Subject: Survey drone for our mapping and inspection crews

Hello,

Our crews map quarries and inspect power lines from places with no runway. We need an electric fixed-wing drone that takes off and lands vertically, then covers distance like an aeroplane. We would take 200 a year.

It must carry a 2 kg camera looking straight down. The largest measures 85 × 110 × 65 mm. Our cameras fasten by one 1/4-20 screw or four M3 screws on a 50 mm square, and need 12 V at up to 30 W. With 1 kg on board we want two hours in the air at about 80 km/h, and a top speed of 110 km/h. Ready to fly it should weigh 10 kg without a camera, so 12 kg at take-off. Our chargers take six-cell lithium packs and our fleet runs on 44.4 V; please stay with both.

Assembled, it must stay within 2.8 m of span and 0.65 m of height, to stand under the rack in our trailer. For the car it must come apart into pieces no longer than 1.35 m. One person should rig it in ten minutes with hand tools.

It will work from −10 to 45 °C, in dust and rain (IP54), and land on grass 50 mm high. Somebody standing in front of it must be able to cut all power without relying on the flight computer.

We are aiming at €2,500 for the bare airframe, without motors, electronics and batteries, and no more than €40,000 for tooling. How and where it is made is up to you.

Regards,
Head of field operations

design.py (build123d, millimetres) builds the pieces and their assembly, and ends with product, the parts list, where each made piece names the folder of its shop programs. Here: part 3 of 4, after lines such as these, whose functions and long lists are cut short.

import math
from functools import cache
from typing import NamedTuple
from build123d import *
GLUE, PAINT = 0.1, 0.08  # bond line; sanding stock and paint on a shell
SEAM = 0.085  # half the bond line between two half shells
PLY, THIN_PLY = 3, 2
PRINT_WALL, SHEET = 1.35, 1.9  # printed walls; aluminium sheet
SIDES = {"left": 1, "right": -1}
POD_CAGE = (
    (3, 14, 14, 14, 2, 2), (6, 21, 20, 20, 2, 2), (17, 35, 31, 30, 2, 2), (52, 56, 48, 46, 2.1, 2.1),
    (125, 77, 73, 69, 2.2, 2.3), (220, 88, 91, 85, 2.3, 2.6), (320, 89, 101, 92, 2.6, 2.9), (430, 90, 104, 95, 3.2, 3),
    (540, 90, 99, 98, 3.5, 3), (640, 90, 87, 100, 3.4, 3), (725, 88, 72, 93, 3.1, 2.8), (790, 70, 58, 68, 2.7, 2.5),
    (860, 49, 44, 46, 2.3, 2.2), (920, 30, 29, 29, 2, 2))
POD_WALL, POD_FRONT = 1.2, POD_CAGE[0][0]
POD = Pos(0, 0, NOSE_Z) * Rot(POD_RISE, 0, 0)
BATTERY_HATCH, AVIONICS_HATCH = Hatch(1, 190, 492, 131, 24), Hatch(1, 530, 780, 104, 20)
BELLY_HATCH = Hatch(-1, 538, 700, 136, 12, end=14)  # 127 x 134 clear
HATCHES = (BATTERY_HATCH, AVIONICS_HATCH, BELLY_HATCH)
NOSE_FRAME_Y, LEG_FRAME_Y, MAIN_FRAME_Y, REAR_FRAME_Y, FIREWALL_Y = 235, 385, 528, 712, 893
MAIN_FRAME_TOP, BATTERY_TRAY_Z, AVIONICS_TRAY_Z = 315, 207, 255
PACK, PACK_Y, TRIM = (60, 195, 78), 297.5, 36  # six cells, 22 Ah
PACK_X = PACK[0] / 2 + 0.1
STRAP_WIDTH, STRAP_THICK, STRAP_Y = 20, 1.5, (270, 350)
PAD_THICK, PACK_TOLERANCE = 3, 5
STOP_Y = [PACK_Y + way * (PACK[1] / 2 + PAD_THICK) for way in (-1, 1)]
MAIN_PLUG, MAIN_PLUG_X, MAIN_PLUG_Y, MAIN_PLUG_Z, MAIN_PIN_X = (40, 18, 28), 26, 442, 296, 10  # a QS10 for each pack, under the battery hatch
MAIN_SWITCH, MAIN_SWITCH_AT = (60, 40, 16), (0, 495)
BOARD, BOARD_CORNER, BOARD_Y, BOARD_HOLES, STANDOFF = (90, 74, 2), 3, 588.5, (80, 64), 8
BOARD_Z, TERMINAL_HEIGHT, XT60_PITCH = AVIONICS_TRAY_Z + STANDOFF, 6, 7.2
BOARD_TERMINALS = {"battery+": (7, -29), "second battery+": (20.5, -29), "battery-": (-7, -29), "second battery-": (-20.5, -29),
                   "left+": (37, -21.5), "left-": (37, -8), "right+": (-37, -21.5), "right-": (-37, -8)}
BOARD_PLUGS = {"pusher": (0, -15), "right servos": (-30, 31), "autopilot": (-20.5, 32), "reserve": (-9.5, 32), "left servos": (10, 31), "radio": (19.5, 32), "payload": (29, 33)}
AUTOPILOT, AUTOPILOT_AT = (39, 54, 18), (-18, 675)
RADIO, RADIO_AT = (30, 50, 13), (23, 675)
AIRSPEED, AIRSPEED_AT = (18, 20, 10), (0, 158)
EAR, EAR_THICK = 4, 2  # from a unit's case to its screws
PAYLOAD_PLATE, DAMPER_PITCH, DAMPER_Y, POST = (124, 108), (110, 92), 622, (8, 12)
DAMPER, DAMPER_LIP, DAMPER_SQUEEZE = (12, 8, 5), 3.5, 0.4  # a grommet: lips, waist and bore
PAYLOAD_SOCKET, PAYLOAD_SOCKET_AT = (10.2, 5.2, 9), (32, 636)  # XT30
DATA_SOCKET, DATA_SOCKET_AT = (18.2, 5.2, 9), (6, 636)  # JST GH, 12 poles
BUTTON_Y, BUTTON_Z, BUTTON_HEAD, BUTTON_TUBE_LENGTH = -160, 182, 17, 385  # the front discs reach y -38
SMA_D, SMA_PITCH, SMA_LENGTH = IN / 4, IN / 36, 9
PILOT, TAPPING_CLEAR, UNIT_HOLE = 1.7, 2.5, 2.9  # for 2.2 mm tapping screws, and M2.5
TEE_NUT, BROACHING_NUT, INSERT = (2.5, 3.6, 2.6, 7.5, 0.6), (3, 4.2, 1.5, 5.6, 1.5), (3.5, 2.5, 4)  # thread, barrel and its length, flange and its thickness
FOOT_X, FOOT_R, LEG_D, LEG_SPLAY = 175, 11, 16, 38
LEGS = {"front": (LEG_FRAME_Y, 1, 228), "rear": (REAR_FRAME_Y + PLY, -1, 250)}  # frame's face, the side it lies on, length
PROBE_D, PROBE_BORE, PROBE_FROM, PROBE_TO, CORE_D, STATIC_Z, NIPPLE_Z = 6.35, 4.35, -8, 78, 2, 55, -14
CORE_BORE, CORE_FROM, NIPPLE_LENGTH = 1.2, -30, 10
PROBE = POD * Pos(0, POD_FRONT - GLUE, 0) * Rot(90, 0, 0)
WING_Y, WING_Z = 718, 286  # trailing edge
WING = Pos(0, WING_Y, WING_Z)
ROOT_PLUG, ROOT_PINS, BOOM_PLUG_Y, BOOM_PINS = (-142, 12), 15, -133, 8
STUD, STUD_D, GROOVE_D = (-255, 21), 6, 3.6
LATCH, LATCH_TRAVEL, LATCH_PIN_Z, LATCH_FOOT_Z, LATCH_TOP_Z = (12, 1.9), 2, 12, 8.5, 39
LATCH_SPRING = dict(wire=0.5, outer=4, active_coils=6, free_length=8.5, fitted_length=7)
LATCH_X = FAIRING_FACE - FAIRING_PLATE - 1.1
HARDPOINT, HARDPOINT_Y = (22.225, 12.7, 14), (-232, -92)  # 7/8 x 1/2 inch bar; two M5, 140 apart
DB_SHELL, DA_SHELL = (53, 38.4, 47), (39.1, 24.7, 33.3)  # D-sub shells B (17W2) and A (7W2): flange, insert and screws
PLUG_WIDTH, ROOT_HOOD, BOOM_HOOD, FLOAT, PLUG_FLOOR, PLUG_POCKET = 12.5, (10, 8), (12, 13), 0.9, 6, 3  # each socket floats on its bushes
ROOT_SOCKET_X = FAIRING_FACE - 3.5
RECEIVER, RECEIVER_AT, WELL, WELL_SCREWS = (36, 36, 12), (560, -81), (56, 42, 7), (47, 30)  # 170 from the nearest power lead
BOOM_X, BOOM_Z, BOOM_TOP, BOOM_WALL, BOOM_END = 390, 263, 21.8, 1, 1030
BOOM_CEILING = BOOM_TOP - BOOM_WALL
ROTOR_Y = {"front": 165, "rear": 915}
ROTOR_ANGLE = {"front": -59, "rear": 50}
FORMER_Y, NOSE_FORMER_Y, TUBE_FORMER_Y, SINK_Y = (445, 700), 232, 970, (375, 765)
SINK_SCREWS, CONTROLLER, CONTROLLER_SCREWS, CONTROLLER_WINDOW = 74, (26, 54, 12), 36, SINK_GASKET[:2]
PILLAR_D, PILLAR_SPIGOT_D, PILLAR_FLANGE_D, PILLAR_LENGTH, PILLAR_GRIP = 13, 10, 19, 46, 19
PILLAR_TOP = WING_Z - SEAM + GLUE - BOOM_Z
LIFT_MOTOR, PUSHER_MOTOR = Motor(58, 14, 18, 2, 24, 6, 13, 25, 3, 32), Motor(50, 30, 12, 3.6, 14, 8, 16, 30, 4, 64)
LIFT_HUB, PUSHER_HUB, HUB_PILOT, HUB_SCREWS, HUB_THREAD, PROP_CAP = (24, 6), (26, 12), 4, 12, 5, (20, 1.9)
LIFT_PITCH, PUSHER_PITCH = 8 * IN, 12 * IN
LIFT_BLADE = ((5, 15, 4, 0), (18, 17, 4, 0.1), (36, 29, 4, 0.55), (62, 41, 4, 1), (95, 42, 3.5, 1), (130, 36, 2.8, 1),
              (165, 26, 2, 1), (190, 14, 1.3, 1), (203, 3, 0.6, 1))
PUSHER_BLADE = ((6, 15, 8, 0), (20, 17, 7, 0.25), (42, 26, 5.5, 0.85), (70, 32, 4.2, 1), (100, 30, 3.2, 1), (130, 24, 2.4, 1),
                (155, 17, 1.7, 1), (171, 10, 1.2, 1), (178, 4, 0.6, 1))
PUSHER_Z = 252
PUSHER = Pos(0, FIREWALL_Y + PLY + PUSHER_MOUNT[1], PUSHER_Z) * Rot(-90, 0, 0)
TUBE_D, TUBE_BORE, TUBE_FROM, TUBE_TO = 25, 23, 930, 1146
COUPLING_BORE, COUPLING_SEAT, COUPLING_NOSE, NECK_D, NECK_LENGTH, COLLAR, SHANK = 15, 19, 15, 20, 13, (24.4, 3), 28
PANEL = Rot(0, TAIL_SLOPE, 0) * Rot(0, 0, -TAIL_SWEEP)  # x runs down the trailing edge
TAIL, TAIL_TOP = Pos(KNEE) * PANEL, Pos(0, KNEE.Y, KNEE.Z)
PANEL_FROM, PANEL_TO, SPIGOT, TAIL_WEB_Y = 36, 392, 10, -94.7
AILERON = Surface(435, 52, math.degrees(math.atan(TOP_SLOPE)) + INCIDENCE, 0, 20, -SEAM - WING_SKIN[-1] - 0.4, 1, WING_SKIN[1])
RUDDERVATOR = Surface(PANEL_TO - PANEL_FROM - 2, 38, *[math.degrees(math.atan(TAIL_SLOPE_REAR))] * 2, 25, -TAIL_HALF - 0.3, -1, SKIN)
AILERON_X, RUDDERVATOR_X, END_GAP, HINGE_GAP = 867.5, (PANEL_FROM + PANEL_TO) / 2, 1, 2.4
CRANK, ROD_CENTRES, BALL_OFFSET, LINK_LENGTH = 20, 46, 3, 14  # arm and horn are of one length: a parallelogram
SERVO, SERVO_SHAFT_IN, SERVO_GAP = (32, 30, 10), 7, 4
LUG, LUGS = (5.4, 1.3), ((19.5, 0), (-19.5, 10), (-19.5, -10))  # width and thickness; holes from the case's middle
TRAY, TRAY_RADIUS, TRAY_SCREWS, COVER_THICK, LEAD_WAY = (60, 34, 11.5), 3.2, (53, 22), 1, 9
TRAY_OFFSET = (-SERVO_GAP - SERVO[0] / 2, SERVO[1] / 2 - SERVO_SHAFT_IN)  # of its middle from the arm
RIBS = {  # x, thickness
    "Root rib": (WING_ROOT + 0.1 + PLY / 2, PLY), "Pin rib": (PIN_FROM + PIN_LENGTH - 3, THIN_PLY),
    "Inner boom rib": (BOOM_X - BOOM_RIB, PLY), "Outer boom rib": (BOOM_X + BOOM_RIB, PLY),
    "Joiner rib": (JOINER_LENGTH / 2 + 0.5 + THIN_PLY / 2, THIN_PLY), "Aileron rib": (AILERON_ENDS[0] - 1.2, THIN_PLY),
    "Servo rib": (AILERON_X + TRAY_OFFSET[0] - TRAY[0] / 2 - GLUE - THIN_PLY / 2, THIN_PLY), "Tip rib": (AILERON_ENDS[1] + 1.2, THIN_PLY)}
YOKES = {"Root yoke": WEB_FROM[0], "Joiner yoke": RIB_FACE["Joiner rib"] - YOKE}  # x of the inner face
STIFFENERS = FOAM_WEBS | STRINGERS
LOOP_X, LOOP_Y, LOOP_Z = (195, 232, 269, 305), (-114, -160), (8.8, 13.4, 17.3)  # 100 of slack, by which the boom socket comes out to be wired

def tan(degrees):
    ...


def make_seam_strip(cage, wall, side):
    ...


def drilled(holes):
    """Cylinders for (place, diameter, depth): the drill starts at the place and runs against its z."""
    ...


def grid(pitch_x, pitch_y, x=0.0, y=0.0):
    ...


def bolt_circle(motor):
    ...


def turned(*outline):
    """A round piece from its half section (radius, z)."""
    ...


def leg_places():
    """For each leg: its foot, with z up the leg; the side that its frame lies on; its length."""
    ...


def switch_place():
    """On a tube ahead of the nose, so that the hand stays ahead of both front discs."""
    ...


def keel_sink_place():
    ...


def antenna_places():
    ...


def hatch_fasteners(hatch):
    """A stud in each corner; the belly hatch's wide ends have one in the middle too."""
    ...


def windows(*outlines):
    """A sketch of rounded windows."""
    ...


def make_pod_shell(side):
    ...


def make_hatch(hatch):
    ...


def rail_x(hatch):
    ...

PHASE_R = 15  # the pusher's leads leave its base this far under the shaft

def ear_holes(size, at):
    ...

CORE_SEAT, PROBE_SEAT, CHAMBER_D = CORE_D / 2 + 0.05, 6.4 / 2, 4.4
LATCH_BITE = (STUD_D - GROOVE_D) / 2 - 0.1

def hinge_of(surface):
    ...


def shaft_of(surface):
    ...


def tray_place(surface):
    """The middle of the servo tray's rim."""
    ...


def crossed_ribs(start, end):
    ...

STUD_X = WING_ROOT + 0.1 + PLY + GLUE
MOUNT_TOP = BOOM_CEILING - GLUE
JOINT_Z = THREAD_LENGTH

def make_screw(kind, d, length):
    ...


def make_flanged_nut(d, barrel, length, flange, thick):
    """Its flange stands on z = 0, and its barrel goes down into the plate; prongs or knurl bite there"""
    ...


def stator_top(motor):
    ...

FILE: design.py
@cache
def make_motor_windings(motor):
    """A coil on each tooth, linked by a ring of end turns"""
    start, end = motor.bearing / 2 + 6.5, motor.d / 2 - 6
    with BuildPart() as coil:
        with BuildSketch(Plane.YZ.offset(start)):
            with Locations((0, 9 + motor.stack / 2)):
                RectangleRounded(1.9 * start * tan(180 / motor.teeth), motor.stack + 4, 1.8)
                Rectangle(motor.tooth, motor.stack, mode=Mode.SUBTRACT)
        extrude(amount=end - start)
    with BuildPart() as windings:
        with PolarLocations(0, motor.teeth):
            add(coil.part)
        add(turned((start + 1, 6.5), (start + 2.5, 6.5), (start + 2.5, 8), (start + 1, 8)))
    return windings.part


@cache
def make_motor_bell(motor):
    """Vented bell with its magnets and shaft. Lift: a 4 mm pilot and two M3 at 12 mm; pusher: M8."""
    r, roof, shaft = motor.d / 2, stator_top(motor) + 5, motor.shaft / 2 - 0.02
    stub = (HUB_PILOT / 2 - 0.02, 5) if motor is LIFT_MOTOR else (4, 26)
    with BuildPart() as bell:
        add(turned((0, -1.4), (shaft + 1.2, -1.4), (shaft + 1.2, -0.1), (shaft, -0.1), (shaft, roof - 1.9), (shaft + 1.2, roof - 1.9), (shaft + 1.2, roof - 1),
                   (12, roof - 1), (12, roof), (r - 1.5, roof), (r - 1.5, 7), (r, 7), (r, roof + 0.8), (r - 1.5, roof + 2), (13, roof + 3), (11.5, motor.seat),
                   (stub[0], motor.seat), (stub[0], motor.seat + stub[1]), (0, motor.seat + stub[1])))
        with BuildSketch(Plane.XY.offset(roof - 0.5)) as vents:
            Circle(r - 4)
            Circle(14.5, mode=Mode.SUBTRACT)
            with PolarLocations(0, 3):
                Rectangle(2 * r, 4.5, mode=Mode.SUBTRACT)
            fillet(vents.vertices(), 1.5)
        extrude(amount=5, mode=Mode.SUBTRACT)
        with BuildSketch(Plane.XY.offset(9)):  # magnets
            with PolarLocations(r - 2.4, motor.poles):
                Rectangle(2.2, 4.4 * r / motor.poles)
        extrude(amount=motor.stack)
        if motor is LIFT_MOTOR:
            add(drilled([(Pos(way * HUB_SCREWS / 2, 0, motor.seat), 3, HUB_THREAD + 0.5) for way in (1, -1)]), mode=Mode.SUBTRACT)
    return bell.part


def blade(rows, pitch):
    sections = []
    for radius, chord, thick, twist in rows:
        at = Pos(radius, 0, 0) * Rot(twist * math.degrees(math.atan(pitch / (2 * math.pi * radius))), 0, 0)
        nose, tail = Vector(0, 0.45 * chord, 0), Vector(0, -0.55 * chord, 0)
        faces = [Edge.make_bezier(nose, nose + Vector(0, 0, h * thick), Vector(0, 0, h * thick), tail) for h in (0.85, -0.48)]
        sections.append(at * Wire(faces))
    return Solid.make_loft(sections)


@cache
def make_lift_propeller(hand):
    """hand 1 turns anticlockwise seen from above."""
    if hand < 0:
        return mirror(make_lift_propeller(1), Plane.XZ)
    with BuildPart() as propeller:
        Cylinder(LIFT_HUB[0] / 2, LIFT_HUB[1], rotation=(0, 0, 90))
        with PolarLocations(0, 2):
            add(blade(LIFT_BLADE, LIFT_PITCH))
        Cylinder(HUB_PILOT / 2, 20, mode=Mode.SUBTRACT)
        with GridLocations(HUB_SCREWS, 0, 2, 1):
            Cylinder(1.6, 20, mode=Mode.SUBTRACT)
    return propeller.part


def make_pusher_propeller():
    with BuildPart() as propeller:
        Cylinder(PUSHER_HUB[0] / 2, PUSHER_HUB[1], rotation=(0, 0, 90))
        with PolarLocations(0, 2):
            add(blade(PUSHER_BLADE, PUSHER_PITCH))
        Cylinder(PUSHER_MOTOR.shaft / 2 + 0.03, 20, mode=Mode.SUBTRACT)
    return propeller.part


@cache
def make_unit(size, ears=False):
    """A cased unit that stands on z = 0"""
    with BuildPart() as unit:
        Box(*size, align=(Align.CENTER, Align.CENTER, Align.MIN))
        fillet(unit.edges().filter_by(Axis.Z), 3)
        chamfer(unit.faces().sort_by(Axis.Z)[-1].edges(), 1)
        if ears:
            with BuildSketch():
                SlotCenterToCenter(size[1] + 2 * EAR, 7, rotation=90)
                with Locations(*ear_holes(size, (0, 0))):
                    Circle(UNIT_HOLE / 2, mode=Mode.SUBTRACT)
            extrude(amount=EAR_THICK)
    return unit.part


@cache
def make_controller():
    with BuildPart() as unit:
        Box(*CONTROLLER, align=(Align.CENTER, Align.CENTER, Align.MAX))
        fillet(unit.edges().filter_by(Axis.Z), 2)
        add(drilled([(Pos(0, way * CONTROLLER_SCREWS / 2), 2.5, 6) for way in (1, -1)]), mode=Mode.SUBTRACT)
    return unit.part


@cache
def make_strap():
    """Round both packs and under the tray"""
    width, high = 2 * PACK_X + PACK[0], PACK[2] + PLY
    with BuildPart() as strap:
        with BuildSketch(Plane.XZ):
            with Locations((0, high / 2 - PLY)):
                RectangleRounded(width + 2 * STRAP_THICK, high + 2 * STRAP_THICK, STRAP_THICK)
                Rectangle(width, high, mode=Mode.SUBTRACT)
        extrude(amount=STRAP_WIDTH / 2, both=True)
    return strap.part


@cache
def make_main_connector(half):
    """QS10 socket (1), whose shroud takes the plug (-1)"""
    width, high, length = MAIN_PLUG
    with BuildPart() as connector:
        with BuildSketch():
            RectangleRounded(width, high, 2)
        extrude(amount=half * length)
        with BuildSketch():
            RectangleRounded(width - 3.98 - 0.02 * half, high - 3.98 - 0.02 * half, 1.5)
        extrude(amount=12, mode=Mode.SUBTRACT if half > 0 else Mode.ADD)
    return connector.part


def make_payload_socket():
    with BuildPart() as socket:
        extrude(windows(((0, 0), *PAYLOAD_SOCKET[:2], 1)), amount=-PAYLOAD_SOCKET[2])
        add(drilled([(Pos(way * 2.5, 0, -3), 2, 6) for way in (1, -1)]), mode=Mode.SUBTRACT)
    return socket.part


def make_data_socket():
    width, depth, length = DATA_SOCKET
    with BuildPart() as socket:
        extrude(windows(((0, 0), width, depth, 1)), amount=-length)
        with Locations((0, 0, -length)):
            Box(width - 1.6, depth - 1.6, 8, mode=Mode.SUBTRACT)
    return socket.part


@cache
def make_d_sub(shell, shroud, back):
    """A flange on z = 0 with the hood (width, depth) behind it, and the insert or the shroud that takes it in front."""
    with BuildPart() as connector:
        extrude(windows(((0, 0), PLUG_WIDTH, shell[0], 1)), amount=1)
        extrude(windows(((0, 0), back[0], shell[1] + 2, 2)), amount=back[1])
        add(drilled([(Pos(0, way * shell[2] / 2, 1), TAPPING_CLEAR, 1) for way in (1, -1)]), mode=Mode.SUBTRACT)
        with BuildSketch():
            RectangleRounded(7.9, shell[1], 2)
            if shroud:
                RectangleRounded(9.3, shell[1] + 1.2, 2.4)
                RectangleRounded(8.1, shell[1] + 0.2, 2, mode=Mode.SUBTRACT)
        extrude(amount=-5.5)
    return connector.part


@cache
def make_servo():
    """The case of a 10 mm wing servo, about its shaft"""
    with BuildPart() as case:
        with Locations((-SERVO_GAP, TRAY_OFFSET[1], 0)):
            Box(*SERVO, align=(Align.MAX, Align.CENTER, Align.CENTER))
        chamfer(case.edges().filter_by(Axis.X), 0.6)
        with BuildSketch():
            with Locations(*[(TRAY_OFFSET[0] + x - math.copysign(2, x), TRAY_OFFSET[1] + y) for x, y in LUGS]):
                SlotCenterToCenter(4, LUG[0])
            with Locations(*[(TRAY_OFFSET[0] + x, TRAY_OFFSET[1] + y) for x, y in LUGS]):
                Circle(TAPPING_CLEAR / 2, mode=Mode.SUBTRACT)
        extrude(amount=LUG[1] / 2, both=True)
        with Locations((-SERVO_GAP, 0, 0)):
            Cylinder(2.52, 12, rotation=(0, 90, 0), mode=Mode.SUBTRACT)
    return case.part


@cache
def make_servo_arm():
    """Output shaft with its arm, tapped M2"""
    with BuildPart() as arm:
        with BuildSketch(Plane.YZ.offset(-1)):
            Circle(4)
            with Locations((0, -CRANK / 2)):
                SlotCenterToCenter(CRANK, 5.6, rotation=90)
            with Locations((0, -CRANK)):
                Circle(1, mode=Mode.SUBTRACT)
        extrude(amount=2)
        with BuildSketch(Plane.YZ):
            Circle(2.5)
        extrude(amount=-SERVO_GAP - 5.9)
    return arm.part


@cache
def make_link_ball():
    with BuildPart() as ball:
        Sphere(2.4)
        Cylinder(1.6, 2 * (BALL_OFFSET - 1))
        Box(6, 6, 2 * (BALL_OFFSET - 1), mode=Mode.INTERSECT)
        Cylinder(1.05, 6, mode=Mode.SUBTRACT)
    return ball.part


@cache
def make_link_socket():
    """Its shank runs along x and takes the M2 rod"""
    with BuildPart() as socket:
        Cylinder(3.6, 2.6)
        with BuildSketch(Plane.YZ.offset(3)):
            Circle(1.9)
        extrude(amount=LINK_LENGTH - 3)
        Sphere(2.43, mode=Mode.SUBTRACT)
        with BuildSketch(Plane.YZ.offset(LINK_LENGTH - 8)):
            Circle(1)
        extrude(amount=8, mode=Mode.SUBTRACT)
    return socket.part


@cache
def make_rubber_foot():
    with BuildPart() as foot:
        with BuildSketch(Plane.XZ):
            with BuildLine():
                RadiusArc((0, -FOOT_R), (FOOT_R, 0), -FOOT_R)
                Polyline((FOOT_R, 0), (FOOT_R - 1.5, 16), (0.97 * LEG_D / 2, 16), (0.97 * LEG_D / 2, 0), (0, 0), (0, -FOOT_R))
            make_face()
        revolve(axis=Axis.Z)
    return foot.part


DAMPER_HEIGHT = 2 * DAMPER_LIP + PLY
DAMPER_SHOULDER = DAMPER_HEIGHT - DAMPER_SQUEEZE


@cache
def make_damper():
    """A silicone grommet. The plate rests on its lower lip, and that on the screw's head, so a torn one drops nothing."""
    lip, waist, bore = (d / 2 for d in DAMPER)
    return turned((bore, 0), (lip, 0), (lip, DAMPER_LIP), (waist, DAMPER_LIP), (waist, DAMPER_LIP + PLY), (lip, DAMPER_LIP + PLY), (lip, DAMPER_HEIGHT), (bore, DAMPER_HEIGHT))


@cache
def make_antenna():
    return turned((0, -SMA_LENGTH), (SMA_D / 2, -SMA_LENGTH), (SMA_D / 2, 0), (5, 0), (5, 14), (3.5, 20), (3, 60), (2, 62), (0, 62))


def make_arming_switch():
    """Its knob is pulled to stop, and pushed to arm."""
    return turned((0, -16), (6, -16), (6, 0.1), (7, 0.1), (7, 1.6), (3, 1.6), (3, 9), (9, 9), (10, 10), (10, 16), (9, 17), (0, 17))


# ---------------------------------------------------------------- where the copies stand; of a pair, the left comes first

def mirrored(at, flip="y"):
    """The matching place on the right, for a piece that is symmetric across this axis of its own."""
    across = lambda v: Vector(-v.X, v.Y, v.Z)
    plane = Plane(at)
    return Plane(across(plane.origin), x_dir=across(plane.x_dir) * (-1 if flip == "x" else 1), z_dir=across(plane.z_dir) * (-1 if flip == "z" else 1)).location


def pair(*places, flip="y"):
    return [*places, *(mirrored(at, flip) for at in places)]


def placed(piece, places):
    return [at * piece for at in places]


UPSIDE_DOWN, ALONG_X, ALONG_Y = Rot(180, 0, 0), Rot(0, 90, 0), Rot(-90, 0, 0)
BOOMS = [Pos(side * BOOM_X, 0, BOOM_Z) for side in SIDES.values()]
CONTROLS = {"left aileron": (AILERON, 1, WING * Pos(AILERON_X, 0, 0)), "right aileron": (AILERON, -1, WING * Pos(AILERON_X, 0, 0)),
            "left ruddervator": (RUDDERVATOR, 1, TAIL * Pos(RUDDERVATOR_X, 0, 0)), "right ruddervator": (RUDDERVATOR, -1, TAIL * Pos(RUDDERVATOR_X, 0, 0))}
ROTORS = {f"{end} {name} rotor": (boom * Pos(0, ROTOR_Y[end], MOUNT_TOP + SHEET), side * ROTOR_ANGLE[end])
          for (name, side), boom in zip(SIDES.items(), BOOMS) for end in ROTOR_Y}
MOTORS = [at for at, _ in ROTORS.values()]
BELLS = [at * Rot(0, 0, angle) for at, angle in ROTORS.values()]
HUBS = [at * Pos(0, 0, LIFT_MOTOR.seat + LIFT_HUB[1] / 2) for at in BELLS]
BOOM_SINKS = [boom * Pos(0, y, BOOM_TOP) for boom in BOOMS for y in SINK_Y]
SINKS = [*BOOM_SINKS, keel_sink_place()]
BOOM_SEATS = [boom * Pos(0, WING_Y + y, PILLAR_TOP - PILLAR_GRIP) * UPSIDE_DOWN for boom in BOOMS for y in HARDPOINT_Y]
COUPLINGS = [boom * Pos(0, TUBE_TO + 0.05, 0) * ALONG_Y for boom in BOOMS]
HATCH_STUDS = [at for hatch in HATCHES for at in hatch_fasteners(hatch)]
STOPS = [Pos(0, y, BATTERY_TRAY_Z) * Rot(0, 0, angle) for y, angle in zip(STOP_Y, (180, 0))]
POSTS = [Pos(x, y, AVIONICS_TRAY_Z - PLY - POST[1]) for x, y in grid(*DAMPER_PITCH, y=DAMPER_Y)]
WING_PAD = WING * Pos(BOOM_X, BOOM_PLUG_Y, GLUE - SEAM)
BOOM_PAD = BOOMS[0] * Pos(0, WING_Y + BOOM_PLUG_Y, BOOM_CEILING - GLUE) * UPSIDE_DOWN
D_SUBS = {"Root socket": (DB_SHELL, WING * Pos(ROOT_SOCKET_X, *ROOT_PLUG) * ALONG_X * UPSIDE_DOWN), "Root plug": (DB_SHELL, WING * Pos(STUD_X - 1, *ROOT_PLUG) * ALONG_X),
          "Boom socket": (DA_SHELL, WING_PAD * Pos(0, 0, PLUG_POCKET - 1)), "Boom plug": (DA_SHELL, BOOM_PAD * Pos(0, 0, PLUG_POCKET - 1))}
WELLS = pair(WING * Pos(*RECEIVER_AT, AILERON.cover))
TAIL_SOCKET_Z, TAIL_PLUG = JOINT_Z - COUPLING_NOSE - 0.5, (14.8, 14)
UNITS = [(RADIO, (*RADIO_AT, AVIONICS_TRAY_Z)), (AIRSPEED, (*AIRSPEED_AT, BATTERY_TRAY_Z)), (MAIN_SWITCH, (*MAIN_SWITCH_AT, BATTERY_TRAY_Z))]
ANTENNAS = [at * Pos(0, 0, PAINT) for at in antenna_places()]
MAIN_PLUGS = pair(Pos(MAIN_PLUG_X, MAIN_PLUG_Y, MAIN_PLUG_Z) * ALONG_Y, flip="x")
EARS = [Pos(x, y, at[2]) for size, at in UNITS for x, y in ear_holes(size, at)]


def upright(y):
    """A plate that stands across the aircraft, with its front face at y."""
    return Pos(0, y + PLY / 2, 0) * Rot(90, 0, 0)


def in_booms(*places):
    return [boom * at for boom in BOOMS for at in places]


def in_section(x, middle):
    """A place in the left wing, with z along the span."""
    return WING * Pos(x, *middle) * ALONG_X


def on_controls(where, flip="y", only=None):
    """Places on every control surface, from where(surface) in the left one's frame."""
    return [frame * at if side > 0 else mirrored(frame * at, flip) for surface, side, frame in CONTROLS.values() if only in (None, surface) for at in where(surface)]


def servo_place(surface):
    return Pos(shaft_of(surface)) * Rot(0, 90 - 90 * surface.way, 0)


def rod_place(surface, at_horn):
    """A ball's middle, with z along the hinge and x along the pushrod."""
    ends = [p + Vector(surface.way * BALL_OFFSET, 0, -CRANK) for p in (shaft_of(surface), hinge_of(surface))][::-1 if at_horn else 1]
    return Plane(ends[0], x_dir=ends[1] - ends[0], z_dir=(surface.way, 0, 0)).location


def horn_ball(surface):
    """The horn is thinner than the arm, so it has a washer under its ball."""
    return rod_place(surface, True) * Pos(0, 0, 1 - BALL_OFFSET)


def cover_place(surface):
    return tray_place(surface) * Pos(0, 0, -COVER_THICK / 2) * Rot(0, 90 - 90 * surface.way, 0)


def servo_tray_place(surface):
    return tray_place(surface) * Rot(0, 0, 90 - 90 * surface.way)


def across_wings(x):
    return [WING * Pos(side * x, 0, 0) * Plane.YZ.location for side in SIDES.values()]


def rib_places(name):
    return across_wings(RIBS[name][0])


def leg_plate_place(end):
    face, way, _ = LEGS[end]
    return Pos(0, face - way * (GLUE + SHEET / 2), 0) * Rot(90, 0, 0)


def rail_places(hatch):
    return [POD * Pos(side * rail_x(hatch), 0, 0) * Plane.YZ.location for side in SIDES.values()]


def bearing_places(motor, at):
    return [at, at * Pos(0, 0, stator_top(motor) - 2)]


# ---------------------------------------------------------------- looms

def lead(d, finish, *corners):
    """A cable along straight runs, with each corner rounded."""
    points = [Vector(p) for p in corners]
    through = [(points[0], points[1] - points[0])]
    for k, (a, b, c) in enumerate(zip(points, points[1:], points[2:])):
        back, on = (b - a).normalized(), (c - b).normalized()
        room = min((b - a).length * (0.5 if k else 0.97), (c - b).length * (0.5 if k < len(points) - 3 else 0.97))
        reach = min(max(3.6 * d * tan(back.get_angle(on) / 2), 3), room - 0.1)
        through += [(b - back * reach, back), (b + on * reach, on)]
    through.append((points[-1], points[-1] - points[-2]))
    return {"d": d, "finish": finish, "through": [["frame", list(p), list(way.normalized())] for p, way in through]}


POLES = {"+": "red rubber", "-": "black rubber"}
SIGNAL, HOSE = "orange plastic", "white plastic"
SUPPLY = tuple(POLES.values())
SERVO_LEAD = (SIGNAL, *SUPPLY)


def ribbon(finishes, pitch, *corners):
    """22 AWG cores side by side."""
    return [lead(1.3, finish, *[Vector(p) + Vector(pitch) * (k - (len(finishes) - 1) / 2) for p in corners]) for k, finish in enumerate(finishes)]


def terminal(name):
    x, y = BOARD_TERMINALS[name]
    return x, BOARD_Y + y, BOARD_Z + BOARD[2] + TERMINAL_HEIGHT


def header(name):
    x, y = BOARD_PLUGS[name]
    return x, BOARD_Y + y, BOARD_Z + BOARD[2]


def above(point, z):
    return *point[:2], z


def in_probe(*at):
    return list((PROBE * Pos(*at)).position)


def in_keel(*at):
    """About the pusher's controller; y points forward."""
    return (SINKS[-1] * Pos(*at)).position


def supply_loom():
    """From the packs through plugs and main switch to the power board, and on to the pusher."""
    z, top, (_, switch), lid = MAIN_PLUG_Z, BATTERY_TRAY_Z + PACK[2], MAIN_SWITCH_AT, BATTERY_TRAY_Z + MAIN_SWITCH[2]
    inner, outer, cups, front = MAIN_PLUG_X - MAIN_PIN_X, MAIN_PLUG_X + MAIN_PIN_X, MAIN_PLUG_Y + MAIN_PLUG[2], PACK_Y - PACK[1] / 2
    end, inside = CONTROLLER[1] / 2, 3 - CONTROLLER[2]
    found = [lead(6.5, POLES["+"], (outer, cups, z), (outer, cups + 23, z), (-outer, cups + 23, z), (-outer, cups, z))]  # sets the packs in series
    for (pole, colour), way in zip(POLES.items(), (1, -1)):
        found += [lead(6.5, colour, (x, front + 20, top), (x, front + 32, z), (x, MAIN_PLUG_Y - MAIN_PLUG[2], z)) for x in (way * inner, -way * outer)]
        found.append(lead(6.5, colour, (way * inner, cups, z), (way * inner, cups + 23, z), (way * inner, cups + 23, lid)))
        for x, y, lug in (terminal(name + pole) for name in ("battery", "second battery")):
            found.append(lead(5, colour, (x, switch + 13, lid), (x, switch + 13, lug), (x, y, lug)))
        x, plug = way * XT60_PITCH / 2, header("pusher")
        found.append(lead(3.5, colour, (x, *plug[1:]), (x, plug[1], 310), (x, 740, 298), (x, 740, 215), in_keel(2 * x, end + 16, inside - 3), in_keel(2 * x, end, inside)))
    return found + [lead(3, POLES["-"], in_keel(2 * x, -end, inside), in_keel(2 * x, -end - 15, inside - 2), (x, 875, PUSHER_Z - PHASE_R),
                         (x, PUSHER.position.Y, PUSHER_Z - PHASE_R)) for x in (-3.4, 0, 3.4)]

def pod_loom():
    (ax, ay), z = AUTOPILOT_AT, AVIONICS_TRAY_Z + PAD_THICK + 9
    flank, front, back = ax - AUTOPILOT[0] / 2, ay - AUTOPILOT[1] / 2, ay + AUTOPILOT[1] / 2
    button, (_, switch), (_, sensor) = (switch_place() * Pos(0, 0, -16)).position, MAIN_SWITCH_AT, AIRSPEED_AT
    found = [*[lead(2.5, SIGNAL, start, above(start, 283), (start[0], 636, 283), (start[0], 636, z + 2), (start[0], front, z + 2))
               for start in (header("autopilot"), header("reserve"))],
             lead(2, SIGNAL, header("radio"), above(header("radio"), 282), (RADIO_AT[0], 660, 282), (RADIO_AT[0], 660, AVIONICS_TRAY_Z + RADIO[2])),
             *ribbon(SUPPLY, (1.4, 0, 0), header("payload"), above(header("payload"), 292), (*PAYLOAD_SOCKET_AT, 280), (*PAYLOAD_SOCKET_AT, AVIONICS_TRAY_Z)),
             *[lead(2.2, SIGNAL, (x, DATA_SOCKET_AT[1], AVIONICS_TRAY_Z), (x, DATA_SOCKET_AT[1], 284), above(port, 284), port)
               for x, port in ((DATA_SOCKET_AT[0] - 4, (ax + 14, front + 12, z + 9)), (DATA_SOCKET_AT[0] + 4, (RADIO_AT[0] - 9, front + 12, AVIONICS_TRAY_Z + RADIO[2])))],
             lead(2, SIGNAL, (ax + AUTOPILOT[0] / 2, ay, z - 4), (RADIO_AT[0] - RADIO[0] / 2, ay, z - 4)),
             lead(2, SIGNAL, (ax + 6, back, z), (ax + 6, 734, z), (ax + 6, 742, 222), in_keel(0, CONTROLLER[1] / 2 + 16, -13), in_keel(0, CONTROLLER[1] / 2, -9)),
             lead(2.5, SIGNAL, button, (0, 255, BUTTON_Z), (8, 365, 178), (8, switch, 178), (8, switch, BATTERY_TRAY_Z)),
             lead(2, SIGNAL, (-MAIN_SWITCH[0] / 2, switch + 10, 215), (-42, switch + 10, 215), (-48, switch + 18, 273), (-49, front + 6, 273), (flank, front + 6, 273)),
             lead(2, SIGNAL, (-AIRSPEED[0] / 2, sensor, 212), (-44, sensor, 212), (-44, sensor + 6, 190), (-30, NOSE_FRAME_Y, 182), (-8, 365, 178), (-8, 405, 178),
                  (-45, 455, 186), (-45, 470, 230), (-50, 510, 268), (-52, front + 14, 268), (flank, front + 14, 268))]
    for at, x, y, crossing in zip(ANTENNAS, (48, 51), (ay - 8, ay + 8), ([(30, 468, 168)], [(30, 445, 170), (-10, 405, 170), (-10, 330, 170)])):
        found.append(lead(2, POLES["-"], (RADIO_AT[0] + RADIO[0] / 2, y, 262), (x, y, 262), (x, y - 20, 270), (x, 512, 270), (x, 470, 230), (x, 462, 192), *crossing,
                          *[(at * Pos(0, 0, -SMA_LENGTH - back)).position for back in (16, 0)]))
    port = lambda x: [(x, sensor - 40, 214), (x, sensor - AIRSPEED[1] / 2, 214)]
    return found + [lead(3, HOSE, in_probe(0, 0, CORE_FROM), in_probe(0, 0, -70), *port(-5)),
                    lead(3, HOSE, in_probe(CHAMBER_D / 2 + NIPPLE_LENGTH, 0, NIPPLE_Z), in_probe(24, 0, NIPPLE_Z), in_probe(27, 0, -60), *port(5))]


def side_loom(name):
    """From the power board through wing and boom to the tail."""
    side, found = SIDES[name], []
    run = lambda d, finish, *corners: found.append(lead(d, finish, *[(side * p[0], p[1], p[2]) for p in map(tuple, corners)]))
    cores = lambda finishes, pitch, *corners: found.extend(ribbon(finishes, *[(side * p[0], p[1], p[2]) for p in map(tuple, (pitch, *corners))]))
    left, in_wing = (lambda point: (abs(point[0]), *point[1:])), (lambda *points: [Vector(p) + WING.position for p in points])
    y, z, drop = WING_Y + ROOT_PLUG[0], WING_Z + ROOT_PLUG[1], WING_Y + BOOM_PLUG_Y
    socket, plug, hood = ROOT_SOCKET_X - ROOT_HOOD[1], STUD_X - 1 + ROOT_HOOD[1], BOOM_X - BOOM_HOOD[0] / 2
    floor = D_SUBS["Boom plug"][1].position.Z - BOOM_HOOD[1]
    high, low, ends = BOOM_Z + 13, BOOM_Z - 5, [sink - way * CONTROLLER[1] / 2 for sink, way in zip(SINK_Y, (-1, 1))]

    def service_loop(start, end, lane):
        """Three times across the loom's bay, between the stringers."""
        ys = [start - WING_Y, *[LOOP_Y[(lane + k) % 2] for k in range(3)]]
        turns = [(x, ys[k + step], LOOP_Z[lane]) for k, x in enumerate(LOOP_X[:3]) for step in (0, 1)]
        return (plug, start, z), (165, start, z), *in_wing(*turns, (LOOP_X[3], ys[3], LOOP_Z[lane])), (345, end, z), (hood, end, z)

    for lane, ((pole, colour), way) in enumerate(zip(POLES.items(), (-1, 1))):
        start = left(terminal(name + pole))
        run(4.3, colour, start, above(start, z), (66, y + way * ROOT_PINS, z), (socket, y + way * ROOT_PINS, z))
        run(4.3, colour, *service_loop(y + way * ROOT_PINS, drop + way * BOOM_PINS, lane))
        for end, toward in zip(ends, (-1, 1)):
            cup = BOOM_X + way * 3.5, drop + toward * 6
            run(3.5, colour, (*cup, floor), (*cup, low - 2), (BOOM_X + way * 12, drop + toward * 28, low),
                (BOOM_X + way * 12, end - toward * 68, low), (BOOM_X + way * 10, end - toward * 25, high), (BOOM_X + way * 10, end, high))
    start = header(name + " servos")
    found += ribbon(SUPPLY, (0, 1.4, 0), start, above(start, z + 11), (side * 48, y + 2, z + 9), (side * 64, y + 2, z), (side * socket, y + 2, z))
    port = AUTOPILOT_AT[0] + side * 8, AUTOPILOT_AT[1] - 18, AVIONICS_TRAY_Z + PAD_THICK + AUTOPILOT[2]
    found.append(lead(3, SIGNAL, port, above(port, 314), (side * 40, y - 1.5, 314), (side * 62, y - 1.5, z), (side * socket, y - 1.5, z)))
    run(2.5, SIGNAL, *service_loop(y - 3, drop, 2))
    base = lambda frame, surface, out: (frame * servo_place(surface) * Pos(-SERVO_GAP - SERVO[0] - out, TRAY_OFFSET[1], 1.5 * surface.way)).position
    aileron, ruddervator = CONTROLS["left aileron"][2], CONTROLS["left ruddervator"][2]
    cores(SERVO_LEAD, (0, 1.4, 0), (plug, y + 3, z),
          *in_wing((162, -139, 17), (182, -108, 17), (200, -108, 12), (335, -108, 12), (365, -116, 12), (440, -116, 12), (690, -115, 11), (750, -92, 9)),
          base(aileron, AILERON, 30), base(aileron, AILERON, 0))
    run(2.2, SIGNAL, (plug, y + 8, z), *in_wing((162, -133, 17), (178, -104, 17), (200, -104, 12), (335, -104, 12), (365, -112, 12), (470, -112, 11),
                                                (505, -88, 8), (RECEIVER_AT[0] - RECEIVER[0] / 2, -88, 8)))
    for end, toward in zip(ends, (-1, 1)):
        run(2, SIGNAL, (BOOM_X, drop + toward * 11, floor), (BOOM_X, drop + toward * 11, BOOM_Z - 1), (BOOM_X + 12, drop + toward * 26, BOOM_Z + 2),
            (BOOM_X + 12, drop + toward * 115, BOOM_Z + 2), (BOOM_X, end - toward * 20, high), (BOOM_X, end, high))
    cores(SERVO_LEAD, (1.4, 0, 0), (BOOM_X, drop, floor), (BOOM_X, drop, BOOM_Z - 15), (BOOM_X - 5, drop - 65, BOOM_Z - 15), (BOOM_X - 5, drop - 65, BOOM_Z + 2),
          (BOOM_X - 12, drop - 30, BOOM_Z + 2), (BOOM_X - 12, 660, BOOM_Z + 2), (BOOM_X, 720, BOOM_Z), (BOOM_X, TUBE_TO + TAIL_SOCKET_Z - TAIL_PLUG[1], BOOM_Z))
    lane = (TAIL * Pos(PANEL_TO + 8, tray_place(RUDDERVATOR).position.Y, 0)).position
    cores(SERVO_LEAD, (1, 0, 1), (BOOM_X, TUBE_TO + JOINT_Z - 0.5, BOOM_Z), (BOOM_X, lane.Y - 6, BOOM_Z), lane,
          base(ruddervator, RUDDERVATOR, 30), base(ruddervator, RUDDERVATOR, 0))
    for sink, rotor, way in zip(SINK_Y, ROTOR_Y.values(), (1, -1)):
        for x in (-3.4, 0, 3.4):
            run(3, POLES["-"], (BOOM_X + 2 * x, sink - way * CONTROLLER[1] / 2, high), (BOOM_X + x, rotor + way * 75, high), (BOOM_X + x, rotor + way * 46, high),
                (BOOM_X + x, rotor + way * 31, BOOM_Z + 25.5), (BOOM_X + x, rotor + way * math.sqrt(21 ** 2 - x * x), BOOM_Z + 25.5))
    return found


# ---------------------------------------------------------------- the product's lists

def names(piece, *numbers):
    return [f"{piece}-{n}" for n in numbers]


def share(piece, k, each=1):
    """The copies that go to the k-th (from 0) of several like places."""
    return names(piece, *range(k * each + 1, (k + 1) * each + 1))


def put(copies, way, travel=0, **more):
    """A step of the order: in from one way, or along a path of several moves."""
    copies = [copies] if isinstance(copies, str) else copies
    return {"put": copies, **({"from": list(way), "travel": travel} if travel else {"path": [list(move) for move in way]}), **more}


def group(name, first, *steps):
    return {"group": name, "steps": [{"put": [first] if isinstance(first, str) else first}, *steps]}


def outward(at):
    return Plane(at).z_dir


def bond(host, *guests, how="glue"):
    return [[guest, host, how] for guest in guests]


def tapped(d, pitch, start, end, male=False):
    return {"male": male, "d": d, "pitch": pitch, "from": list(start), "to": list(end)}


def made(material, finish, *pieces, **more):
    return {name: {"folder": name.lower().replace(" ", "_"), "material": material, "finish": finish, **more} for name in pieces}


def bought(name, material, finish, grams, **more):
    return {"bought": name, "material": material, "finish": finish, "grams": grams, **more}


def carbon(d, bore, length):
    kind = f"tube {d:g} x {bore:g}" if bore else f"rod {d:g}"
    return bought(f"carbon fibre {kind}, {length:g} long", "carbon fibre", "#1e1f21 plastic", round(math.pi / 4 * (d * d - bore * bore) * length * 0.00155, 1))


def motor_pieces(title, name, motor, grams, bell_threads):
    base = [tapped(motor.screw, {3: 0.5, 4: 0.7}[motor.screw], (x, y, 0), (x, y, 6)) for x, y in bolt_circle(motor)]
    parts = (("base", "aluminium", BLACK, {"threads": base}), ("core", "electrical steel M270-35A", "blackened steel", {}), ("windings", "copper", "copper", {}),
             ("bearing", "steel", "steel", {}), ("bell", "aluminium", BLACK, {"threads": bell_threads}))
    return {f"{title} motor {part}": bought(name, material, finish, g, **more) for (part, material, finish, more), g in zip(parts, grams)}


def motor_copies(title, k):
    return [copy for part, each in (("base", 1), ("core", 1), ("windings", 1), ("bearing", 2), ("bell", 1)) for copy in share(f"{title} motor {part}", k, each)]


def handed_names(*pieces):
    return [f"{side.title()} {piece}" for piece in pieces for side in SIDES]


GREY, BLACK, DARK, ANODISED = "#76808a paint", "#232426 paint", "#1e1f21 plastic", "black anodised aluminium"
UP, DOWN, AFT, FORWARD = (0, 0, 1), (0, 0, -1), (0, 1, 0), (0, -1, 0)
HATCH_NAMES = ("Battery hatch", "Avionics hatch", "Belly hatch")
PROPELLERS = ("Clockwise propeller-1", "Anticlockwise propeller-1", "Anticlockwise propeller-2", "Clockwise propeller-2")
SERVO_NAME = "digital wing servo 10 mm, 7.4 V 1.5 A, 1.0 N m, 0.15 s for 60 degrees, steel gears 300:1, ball-raced output, magnetic sensor, sealed, plug-in lead"


def control_lists(k, name):
    """Bodies, joints, loop, joins and steps of one control surface with its servo and pushrod."""
    surface, side, frame = CONTROLS[name]
    title, n = name.split()[1].title(), k % 2
    one = lambda piece, index=k: f"{piece}-{index + 1}"
    top, bottom, horn, strip = (one(f"{title} {part}", n) for part in ("top facing", "bottom facing", "horn", "hinge strip"))
    cores, (sockets, balls, nuts) = share(f"{title} core", n, 2), (share(piece, k, 2) for piece in ("Link socket", "Link ball", "Pushrod nut"))
    across = lambda v: [side * v.X, v.Y, v.Z]
    point, way = (lambda p: across((frame * Pos(p)).position)), (lambda *v: across((Rot(*frame.orientation) * Pos(*v)).position))
    axis, outboard, below = way(side, 0, 0), way(surface.way, 0, 0), way(0, 0, -1)
    throw = [-surface.throw, surface.throw]
    bodies = {name: [top, bottom, horn, *cores, balls[1], one("Horn screw"), one("Horn nut"), one("Horn washer")],
              f"{name} arm": [one("Servo arm"), balls[0], one("Arm screw")], f"{name} rod": [one("Pushrod"), *sockets, *nuts]}
    joints = [{"name": name, "type": "hinge", "on": "frame", "moves": name, "at": point(hinge_of(surface)), "axis": axis, "range": throw, "flexes": strip},
              {"name": f"{name} servo", "type": "hinge", "on": "frame", "moves": f"{name} arm", "at": point(shaft_of(surface)), "axis": axis},
              {"name": f"{name} link", "type": "hinge", "on": f"{name} arm", "moves": f"{name} rod", "at": point(rod_place(surface, False).position), "axis": axis}]
    loop = {"between": [f"{name} rod", name], "at": point(rod_place(surface, True).position), "axis": axis}
    drive = {"joint": name, "by": [one("Servo"), one("Servo arm")], "rated": 0.6, "peak": 1.0, "speed": 400}
    joins = bond(top, *cores, strip) + bond(bottom, *cores, horn) + bond(horn, *cores, one("Horn nut")) + bond(one(f"{title} web", n), strip)
    hinge = [group(name, bottom, put(horn, way(0, 0, 1), 40), put(cores, way(0, 0, 1), 30), put(strip, way(0, 0, 1), 20), put(top, way(0, 0, 1), 20)),
             put(f"@{name}", [way(0, 15, 0), way(0, 0, 60)])]  # its tape lies on the web, and the skin closes over both
    steps = [put([one("Servo"), one("Servo arm")], below, 40), put(share("Servo screw", k, 3), below, 20),
             put(one("Servo cover"), below, 40), put(share("Cover screw", k, 4), below, 20),
             group(f"{name} pushrod", one("Pushrod"), *[put(copies, across(Plane(frame * rod_place(surface, end)).x_dir * -1), 15)
                                                       for end in (0, 1) for copies in (nuts[end], [sockets[end], balls[end]])]),
             put(one("Horn washer"), [[5 * v for v in outboard], [40 * v for v in below]]),
             put(f"@{name} pushrod", [[3 * v for v in outboard], [40 * v for v in below]]),
             put(one("Horn nut"), [[-6 * v for v in outboard], [40 * v for v in below]]),
             put([one("Arm screw"), one("Horn screw")], [[12 * v for v in outboard], [40 * v for v in below]])]
    return bodies, joints, loop, drive, joins, (hinge, steps)


def plug_steps(name, k, way):
    """A D-sub goes in from its mating side. Draw cords pull its leads in first; their crimped contacts click into it outside, and the slack is pushed back."""
    return [put(f"{name}-{k + 1}", way, 40), put(share("Plug screw", 2 * list(D_SUBS).index(name) + k, 2), way, 20)]


def wing_lists(k, name, aileron):
    """Joins and steps of one side's root fairing and wing."""
    side, title = SIDES[name], name.title()
    one, own = (lambda piece: f"{piece}-{k + 1}"), (lambda piece: f"{title} {piece}-1")
    out, inward = (side, 0, 0), (-side, 0, 0)
    upper, lower, front, rear = own("upper skin"), own("lower skin"), own("front fairing"), own("rear fairing")
    ribs, yokes, caps = [one(rib) for rib in RIBS], [one(yoke) for yoke in YOKES], [one("Lower spar cap"), own("upper spar cap")]
    stiffeners = {half: [one(stiffener) for stiffener, (skin, _, _) in STIFFENERS.items() if skin == half] for half in (1, 0, -1)}
    hardpoints, pad, tray, tape = share("Hardpoint", k, 2), one("Plug pad"), one("Servo tray"), own("nose tape")
    joins = [*bond("Upper shell-1", front, rear), *bond(front, "Pod sleeve-1", one("Latch pin")), *bond(rear, "Pin sleeve-1"),
             *bond(lower, upper, tape, caps[0], *ribs, *stiffeners[0], *stiffeners[-1], one("Rear spar"), *hardpoints, one("Aileron web"), tray, pad, one("Receiver well")),
             *bond(upper, tape, caps[1], *ribs, *stiffeners[0], *stiffeners[1], one("Rear spar"), one("Aileron hinge strip")),
             *bond(one("Main web"), *caps, *ribs, *yokes), *bond(caps[0], *yokes), *bond(caps[1], *yokes), *bond(one("Wing sleeve"), *ribs[:4], *yokes),
             *bond(one("Wing sleeve"), one("Upper sleeve strip"), one("Lower sleeve strip")), *bond(one("Root plug pad"), one("Root gasket")),
             *bond(ribs[0], yokes[0], one("Wing stud"), one("Root plug pad")), *bond(ribs[4], yokes[1]), *bond(one("Rear pin"), *ribs[:2]),
             *bond(one("Rear spar"), *ribs[:6]), *bond(one("Aileron web"), ribs[5], ribs[7]),
             *[[one(stiffener), one(rib), "glue"] for stiffener, (_, start, end) in STIFFENERS.items() for rib in crossed_ribs(start[0], end[0])],
             *bond(ribs[2], *hardpoints, pad), *bond(ribs[3], *hardpoints, pad), *bond(tray, one("Servo rib")), *bond(one("Receiver cover"), one("Receiver"))]
    fairing = [group(f"{name} latch", front, put(one("Latch spring"), UP, 50), put(one("Latch plate"), UP, 50), put(one("Latch pin"), out, 15)),
               group(f"{name} socket", rear, *plug_steps("Root socket", k, out)), put(f"@{name} latch", out, 50), put(f"@{name} socket", out, 50)]
    wing = [group(f"{name} root", ribs[0], put([one("Wing stud"), one("Root plug pad")], out, 25)),
            group(f"{name} receiver", one("Receiver cover"), put(one("Receiver"), UP, 20)),
            group(f"{name} wing", lower, put([tape, caps[0], *stiffeners[-1], *hardpoints, pad, one("Receiver well")], UP, 50),
                  put(f"@{name} root", UP, 50), put(ribs[1:], UP, 50), put(tray, UP, 40), put([one("Main web"), one("Aileron web"), one("Rear spar")], UP, 50),
                  put(stiffeners[0] + stiffeners[1], UP, 50), put(yokes, UP, 50), put(caps[1], UP, 30),
                  put([one("Wing sleeve"), one("Rear pin")], inward, 380),  # these and the pod's two sleeves cure in one jig, which gives all the same pitch
                  *aileron[0], put(upper, UP, 50), *aileron[1], *plug_steps("Root plug", k, inward), *plug_steps("Boom socket", k, DOWN),
                  put(one("Root gasket"), inward, 15),
                  put(f"@{name} receiver", DOWN, 30), put(share("Receiver screw", k, 4), DOWN, 20)),
            put(f"@{name} wing", out, 380, aside={one("Latch plate"): [0, 0, -LATCH_BITE - 0.2]})]
    return joins, fairing, wing


def boom_lists(k, name):
    """Joins and steps of one boom."""
    one = lambda piece: f"{piece}-{k + 1}"
    top, bottom, tube, pad = one("Boom top"), one("Boom bottom"), one("Tail tube"), one("Boom plug pad")
    pillars, frames, seals = (share(piece, k, 2) for piece in ("Boom pillar", "Sink frame", "Lead seal"))
    mounts, plugs = ([one(f"{end.title()} {piece}") for end in ROTOR_Y] for piece in ("motor mount", "access plug"))
    formers = [*share("Boom former", k, 2), one("Nose former"), one("Tube former")]
    rods, strips = share("Longeron", k, 4), [one(strip) for strip in handed_names("boom seam strip")]
    cheeks = share("Pillar former", k, 4)
    joins = [*bond(top, bottom, *strips, *rods[:2], *mounts, *pillars, *cheeks, *frames, *formers, pad, tube),
             *bond(bottom, *strips, *rods[2:], *mounts, *pillars, *cheeks, *formers, tube), *bond(pillars[0], *cheeks[:2]), *bond(pillars[1], *cheeks[2:]),
             *bond(pad, one("Boom gasket")), *[[gasket, frame, "glue"] for gasket, frame in zip(share("Sink gasket", k, 2), frames)],
             *[join for rod in rods for join in bond(rod, *mounts, *cheeks)], *bond(top, *seals, how="press"), *bond(bottom, *plugs, how="snap"),
             *[join for n, frame in enumerate(frames) for join in bond(frame, *share("Sink nut", 2 * k + n, 2), how="press")],
             *bond(tube, mounts[1], one("Tube former"), one("Coupling sleeve")), *bond(one("Coupling sleeve"), one("Tail socket"))]
    drives = [step for n in (2 * k, 2 * k + 1) for step in (
        put(f"Sink gasket-{n + 1}", UP, 10), put(f"@controller {n + 1}", UP, 30), put(share("Sink screw", n, 2), UP, 15), put(f"Motor spacer-{n + 1}", UP, 10),
        put(motor_copies("Lift", n), UP, 30), put(share("Motor screw", n, 4), DOWN, 60))]
    steps = [group(f"{name} tube", tube, put([one("Tube former"), mounts[1]], FORWARD, 60),
                   group(f"{name} sleeve", one("Coupling sleeve"), put(one("Tail socket"), FORWARD, 40)), put(f"@{name} sleeve", AFT, 40)),
             *[controller_group(n) for n in (2 * k, 2 * k + 1)],
             *[group(f"{name} sink frame {n + 1}", frame, put(share("Sink nut", 2 * k + n, 2), DOWN, 10)) for n, frame in enumerate(frames)],
             *[group(f"{name} pillar {n + 1}", pillar, put(cheeks[2 * n], FORWARD, 10), put(cheeks[2 * n + 1], AFT, 10)) for n, pillar in enumerate(pillars)],
             group(f"{name} boom", top, put([*rods[:2], *strips], DOWN, 40), put([mounts[0], pad, *formers[:3]], DOWN, 60),
                   *[put(f"@{name} {part} {n}", DOWN, 60) for part in ("pillar", "sink frame") for n in (1, 2)], put(f"@{name} tube", DOWN, 60), put(rods[2:], DOWN, 30),
                   put(bottom, DOWN, 60), put(seals, UP, 10), *plug_steps("Boom plug", k, UP), put(one("Boom gasket"), UP, 15), *drives, put(plugs, DOWN, 10)),
             put(f"@{name} boom", DOWN, 100), put(share("Boom washer", k, 2), DOWN, 40), put(share("Boom screw", k, 2), DOWN, 60)]
    return joins, steps


def tail_lists(k, name, ruddervator):
    """Joins and steps of one half of the tail."""
    side, title = SIDES[name], name.title()
    one, own = (lambda piece: f"{piece}-{k + 1}"), (lambda piece: f"{title} {piece}-1")
    way = lambda *v: (lambda p: [side * p.X, p.Y, p.Z])((PANEL * Pos(*v)).position)
    outer, inner, ends, tray = own("outer tail skin"), own("inner tail skin"), [own("tail knee"), own("tail foot")], f"Servo tray-{k + 3}"
    ribs, skins, pins = share("Tail top rib", k, 2), share("Tail top skin", k, 2), names("Tail pin", 1, 2)
    joins = [*bond(inner, outer, one("Tail web"), one("Ruddervator web"), tray, *ends), *bond(outer, one("Tail web"), one("Ruddervator hinge strip"), *ends),
             *bond(one("Tail web"), tray), *bond(one("Ruddervator web"), *ends), *bond(one("Tail spar"), one("Tail web"), *ends), *bond(one("Coupling spigot"), ends[1], one("Tail plug")),
             *bond(ends[0], *pins, ribs[0]), *bond(*skins), *[join for rib in ribs for join in bond(rib, *pins, *skins)]]
    steps = [group(f"{name} spigot", one("Coupling spigot"), put(one("Tail plug"), FORWARD, 25), {"put": [one("Lock ring")], "in_place": "opened"},  # stretched on
                   put(one("Coupling nut"), AFT, 70)),
             group(f"{name} tail", inner, put([one("Tail web"), one("Ruddervator web")], way(0, 0, 1), 30), put([tray, one("Tail spar")], way(0, 0, 1), 30),
                   *ruddervator[0], put(outer, way(0, 0, 1), 30), put(ends[0], way(-1, 0, 0), 30), put(ends[1], way(1, 0, 0), 30),
                   put(f"@{name} spigot", FORWARD, 40), *ruddervator[1]),
             group(f"{name} top", skins[1], put(ribs, UP, 20), put(skins[0], UP, 20))]
    return joins, steps


def controller_group(n):
    return group(f"controller {n + 1}", f"Heat sink-{n + 1}", put(f"Motor controller-{n + 1}", outward(SINKS[n]) * -1, 20),
                 put(share("Controller screw", n, 2), outward(SINKS[n]), 15))


def hatch_lists():
    """Joins of the three hatches, the steps that fit their rims into the upper and the lower shell, and those that close them."""
    joins, fit, close = [], {1: [], -1: []}, []
    for k, (name, hatch) in enumerate(zip(HATCH_NAMES, HATCHES)):
        rim, cover, way = f"{name} rim-1", f"{name}-1", outward(POD) * hatch.side
        nuts, screws = (names(piece, *range(4 * k + 1, 4 * k + 1 + len(hatch_fasteners(hatch)))) for piece in ("Hatch receptacle", "Hatch stud"))
        lining = names(f"{name} rail", 1, 2) + ["Camera pane-1"] * (hatch is BELLY_HATCH)
        joins += bond(f"{name} spacer-1", "Upper shell-1" if hatch.side > 0 else "Lower shell-1", rim) + bond(cover, *lining)
        fit[hatch.side].append(put(f"{name} spacer-1", (0, 0, -hatch.side), 120))
        joins += bond(rim, f"{name} gasket-1", *nuts)
        fit[hatch.side] += [group(f"{name.lower()} rim", rim, *[put(nut, outward(at) * -1, 20) for nut, at in zip(nuts, hatch_fasteners(hatch))]),
                            put(f"@{name.lower()} rim", (0, 0, -hatch.side), 120)]
        close += [group(name.lower(), cover, put(lining, way * -1, 40)), put(f"{name} gasket-1", way, 40), put(f"@{name.lower()}", way, 60),
                  *[put(screw, outward(at), 15) for screw, at in zip(screws, hatch_fasteners(hatch))]]
    return joins, fit, close


def pod_lists():
    """Joins of the pod, the steps that build it, and those that load and close it."""
    shells, frames = ("Lower shell-1", "Upper shell-1"), ("Nose frame-1", "Leg frame-1", "Main frame-1", "Rear frame-1", "Firewall-1")
    legs, feet = names("Front leg", 1, 2) + names("Rear leg", 1, 2), [outward(foot) for foot, _, _ in leg_places()]
    trays, ribs, strips = ("Battery tray-1", "Avionics tray-1"), names("Pod rib", 1, 2), [f"{strip}-1" for strip in handed_names("pod seam strip")]
    nuts = names("Unit nut", 3, 4, 5, 6), names("Unit nut", 1, 2)
    sockets, plugs, keel = names("Main socket", 1, 2), names("Main plug", 1, 2), outward(SINKS[-1])
    four = lambda piece: names(piece, 1, 2, 3, 4)
    joins, rims, close = hatch_lists()
    joins += [*bond(shells[0], shells[1], *strips, *frames, "Nose cap-1", "Button tube-1", "Inlet mesh-1", "Sink seat-1"),
              *bond(shells[1], *strips, frames[2], frames[4], "Nose cap-1", "Pod sleeve-1", "Pin sleeve-1", "Outlet mesh-1"),
              *bond(trays[0], *frames[:3]), *bond(trays[1], *frames[2:4], "Autopilot pad-1", "Payload socket-1", "Data socket-1"), *bond("Sink seat-1", "Sink gasket-5"),
              *[join for rib in ribs for join in bond(rib, "Pod sleeve-1", "Pin sleeve-1", frames[2], *trays, "Plug bar-1")],
              *bond(frames[1], "Front leg plate-1"), *bond(frames[3], "Rear leg plate-1"), *bond("Autopilot pad-1", "Autopilot-1"), *bond("Plug bar-1", *sockets),
              *bond(trays[0], *nuts[0], how="press"), *bond(trays[1], *nuts[1], how="press"), *bond(frames[4], *four("Firewall nut"), how="press"),
              *bond("Sink seat-1", *names("Sink insert", 1, 2), how="press"), *bond("Payload plate-1", *four("Damper"), how="snap"),
              *[[f"Stop pad-{n}", f"Battery stop-{n}", "glue"] for n in (1, 2)],
              *[[plug, socket, "press"] for plug, socket in zip(plugs, sockets)],  # their sprung contacts grip
              *bond("Nose cap-1", "Probe tube-1", "Probe core-1", "Static nipple-1"), *bond("Probe tip-1", "Probe tube-1", "Probe core-1"),
              *bond("Button tube-1", frames[0], "Button bush-1"), *bond("Button bush-1", "Arming switch-1")]
    gear, standing = [], []
    for k, (end, (_, side, _)) in enumerate(LEGS.items()):
        screws = share("Clamp screw", k, 8)
        gear += [group(f"{end} gear", frames[1 + 2 * k], put(f"{end.title()} leg plate-1", (0, -side, 0), 20), put(share("Leg clamp", k, 2), (0, -side, 0), 20),
                       put(screws[2:4] + screws[6:], (0, side, 0), 30)), put(f"@{end} gear", UP, 150)]
        standing.append(put(screws[:2] + screws[4:6], (0, side, 0), 30))  # across the slits, while the shell is still open
    for k, leg in enumerate(legs):
        joins += bond(leg, f"Leg clamp-{k + 1}", how="clamp") + bond(leg, f"Rubber foot-{k + 1}", how="press")
        gear += [put(leg, feet[k] * -1, 100), put(f"Rubber foot-{k + 1}", feet[k] * -1, 30)]
    build = [controller_group(4), group("seat", "Sink seat-1", put(names("Sink insert", 1, 2), keel, 10)),
             group("firewall", frames[4], put(four("Firewall nut"), FORWARD, 10)),
             group("pusher", "Pusher mount-1", put(motor_copies("Pusher", 0), AFT, 40), put(four("Pusher screw"), FORWARD, 20)),
             group("battery tray", trays[0], put(nuts[0], DOWN, 10), put(["Main switch-1", "Airspeed sensor-1", *names("Battery stop", 1, 2)], UP, 30),
                   put(names("Stop pad", 1, 2), UP, 30), put(names("Stop bar", 1, 2), DOWN, 10), put(names("Unit screw", 3, 4, 5, 6) + four("Stop screw"), UP, 30)),
             group("avionics", trays[1], put(nuts[1] + four("Payload post"), DOWN, 20), put([*four("Standoff"), *four("Damper screw"), "Payload socket-1", "Data socket-1"], UP, 20),
                   put(share("Board screw", 0, 4), DOWN, 15)),
             group("ribs", "Plug bar-1", put(sockets, FORWARD, 40), put(ribs[0], (1, 0, 0), 10), put(ribs[1], (-1, 0, 0), 10)),
             group("deck", frames[2], put("@battery tray", FORWARD, 20), put("@avionics", AFT, 20), put("@ribs", UP, 120)),
             group("probe", "Nose cap-1", put("Static nipple-1", (1, 0, 0), 15), put("Probe tube-1", outward(PROBE), 20),
                   put("Probe core-1", outward(PROBE), 120), put("Probe tip-1", outward(PROBE), 15)),
             group("stop", "Button tube-1", put("Button bush-1", FORWARD, 40), put("Arming switch-1", FORWARD, 30)),
             group("pod top", shells[1], put("Outlet mesh-1", DOWN, 70), *rims[1]),
             {"put": [shells[0]]}, put(["Inlet mesh-1", *strips], UP, 100), put("@seat", outward(POD), 100), *rims[-1], put(frames[0], UP, 150), *gear, *standing,
             *[put(f"{piece}-{n}", outward(at) * way, 20) for n, at in enumerate(ANTENNAS, 1) for piece, way in (("Antenna", 1), ("Antenna nut", -1))],
             put("@deck", UP, 150), put("@firewall", UP, 80), put("@probe", outward(POD), 40), put("@stop", FORWARD, 280),
             put("@pod top", outward(POD), 150), put(["Pod sleeve-1", "Pin sleeve-1"], (1, 0, 0), 220),
             put("@pusher", AFT, 60), put(four("Pusher mount screw"), AFT, 80), put("Sink gasket-5", keel, 10), put("@controller 5", keel, 30), put(share("Sink screw", 4, 2), keel, 15)]
    slide = {copy: [0, TRIM, 0] for copy in ("Battery stop-2", "Stop pad-2", "Stop bar-2", "Stop screw-3", "Stop screw-4")}
    load = [put(["Power board-1", "Autopilot pad-1", "Radio-1"], UP, 150), put("Autopilot-1", UP, 120), put(share("Board screw", 1, 4) + names("Unit screw", 1, 2), UP, 150),
            *[put(pack, [(0, TRIM - 6, 0), (0, 0, 150)], aside=slide) for pack in names("Battery", 1, 2)], {"put": names("Battery strap", 1, 2), "in_place": "threaded"},
            put(plugs, [(0, -16, 0), (0, 0, 80)]),
            group("payload", "Payload plate-1", put(four("Damper"), DOWN, 15)), put("@payload", DOWN, 130), put(four("Payload screw"), DOWN, 130), *close]
    return joins, build, load


def product_lists():
    """Bodies, joints, loops, drives, joins, springs, stops and the order of assembly."""
    joins, order, load = pod_lists()
    bodies, joints, loops, drives, springs, stops, control_steps = {"frame": ["Lower shell-1"]}, [], [], [], [], [], {}
    propellers = []
    for k, (name, (at, _)) in enumerate(ROTORS.items()):
        bodies[name] = [f"Lift motor bell-{k + 1}", PROPELLERS[k], f"Propeller cap-{k + 1}", *share("Propeller screw", k, 2)]
        joints.append({"name": name, "type": "hinge", "on": "frame", "moves": name, "at": list(at.position), "axis": UP})
        drives.append({"joint": name, "by": [f"Lift motor core-{k + 1}", bodies[name][0]], "rated": 0.87, "peak": 1.4, "speed": 8000 * 6})
        propellers += [put(PROPELLERS[k], UP, 20), put(f"Propeller cap-{k + 1}", UP, 20), put(share("Propeller screw", k, 2), UP, 20)]
    bodies["pusher"] = ["Pusher motor bell-1", "Pusher propeller-1", "Pusher washer-1", "Pusher nut-1"]
    joints.append({"name": "pusher", "type": "hinge", "on": "frame", "moves": "pusher", "at": list(PUSHER.position), "axis": AFT})
    drives.append({"joint": "pusher", "by": ["Pusher motor core-1", "Pusher motor bell-1"], "rated": 0.8, "peak": 1.2, "speed": 8500 * 6})
    propellers += [put(copy, AFT, 40) for copy in bodies["pusher"][1:]]
    for k, name in enumerate(CONTROLS):
        its_bodies, its_joints, loop, drive, its_joins, control_steps[name] = control_lists(k, name)
        bodies.update(its_bodies)
        joints, loops, drives, joins = joints + its_joints, loops + [loop], drives + [drive], joins + its_joins
    field, tail = [put("Wing joiner-1", (1, 0, 0), 600)], []
    for k, (name, side) in enumerate(SIDES.items()):
        wing_joins, fairing, wing = wing_lists(k, name, control_steps[f"{name} aileron"])
        (boom_joins, boom), (tail_joins, half) = boom_lists(k, name), tail_lists(k, name, control_steps[f"{name} ruddervator"])
        joins, order, field, tail = joins + wing_joins + boom_joins + tail_joins, order + fairing, field + wing + boom, tail + half
        latch, seat = f"{name} wing latch", lambda z: [side * LATCH_X, WING_Y + STUD[0], WING_Z + z]
        bodies[latch] = [f"Latch plate-{k + 1}"]
        joints.append({"name": latch, "type": "slide", "on": "frame", "moves": latch, "at": seat(STUD[1]), "axis": DOWN, "range": [0, LATCH_TRAVEL]})
        springs.append({"copy": f"Latch spring-{k + 1}", "from": ["frame", seat(LATCH_FOOT_Z - LATCH_SPRING["fitted_length"])], "to": [latch, seat(LATCH_FOOT_Z)]})
        stops += [{"joint": latch, "at": at, "between": [bodies[latch][0], stop]}
                  for at, stop in zip(joints[-1]["range"], (f"Latch pin-{k + 1}", f"{name.title()} front fairing-1"))]
    joins += bond(*names("Tail top rib", 2, 4))
    tail += [group("tail", names("Tail pin", 1, 2), *[put(f"@{name} {part}", (side, 0, 0), 100) for part in ("top", "tail") for name, side in SIDES.items()]),
             put("@tail", AFT, 60)]
    return {"bodies": bodies, "joints": joints, "loops": loops, "drives": drives, "joins": joins, "springs": springs, "stops": stops,
            "order": order + field + tail + load + propellers}


if __name__ == "__main__":
    button, tapping, tee_nut = make_screw("button", 3, 6), make_screw("tapping", 2.2, 6.5), make_flanged_nut(*TEE_NUT)
    assembly = Compound(children=[
        POD * make_pod_shell(-1),  # Lower shell-1
        POD * make_pod_shell(1),  # Upper shell-1
        POD * make_seam_strip(POD_CAGE, POD_WALL, 1),  # Left pod seam strip-1
        POD * make_seam_strip(POD_CAGE, POD_WALL, -1),  # Right pod seam strip-1
        POD * make_hatch(BATTERY_HATCH),  # Battery hatch-1
        POD * make_hatch(AVIONICS_HATCH),  # Avionics hatch-1
        POD * make_hatch(BELLY_HATCH),  # Belly hatch-1
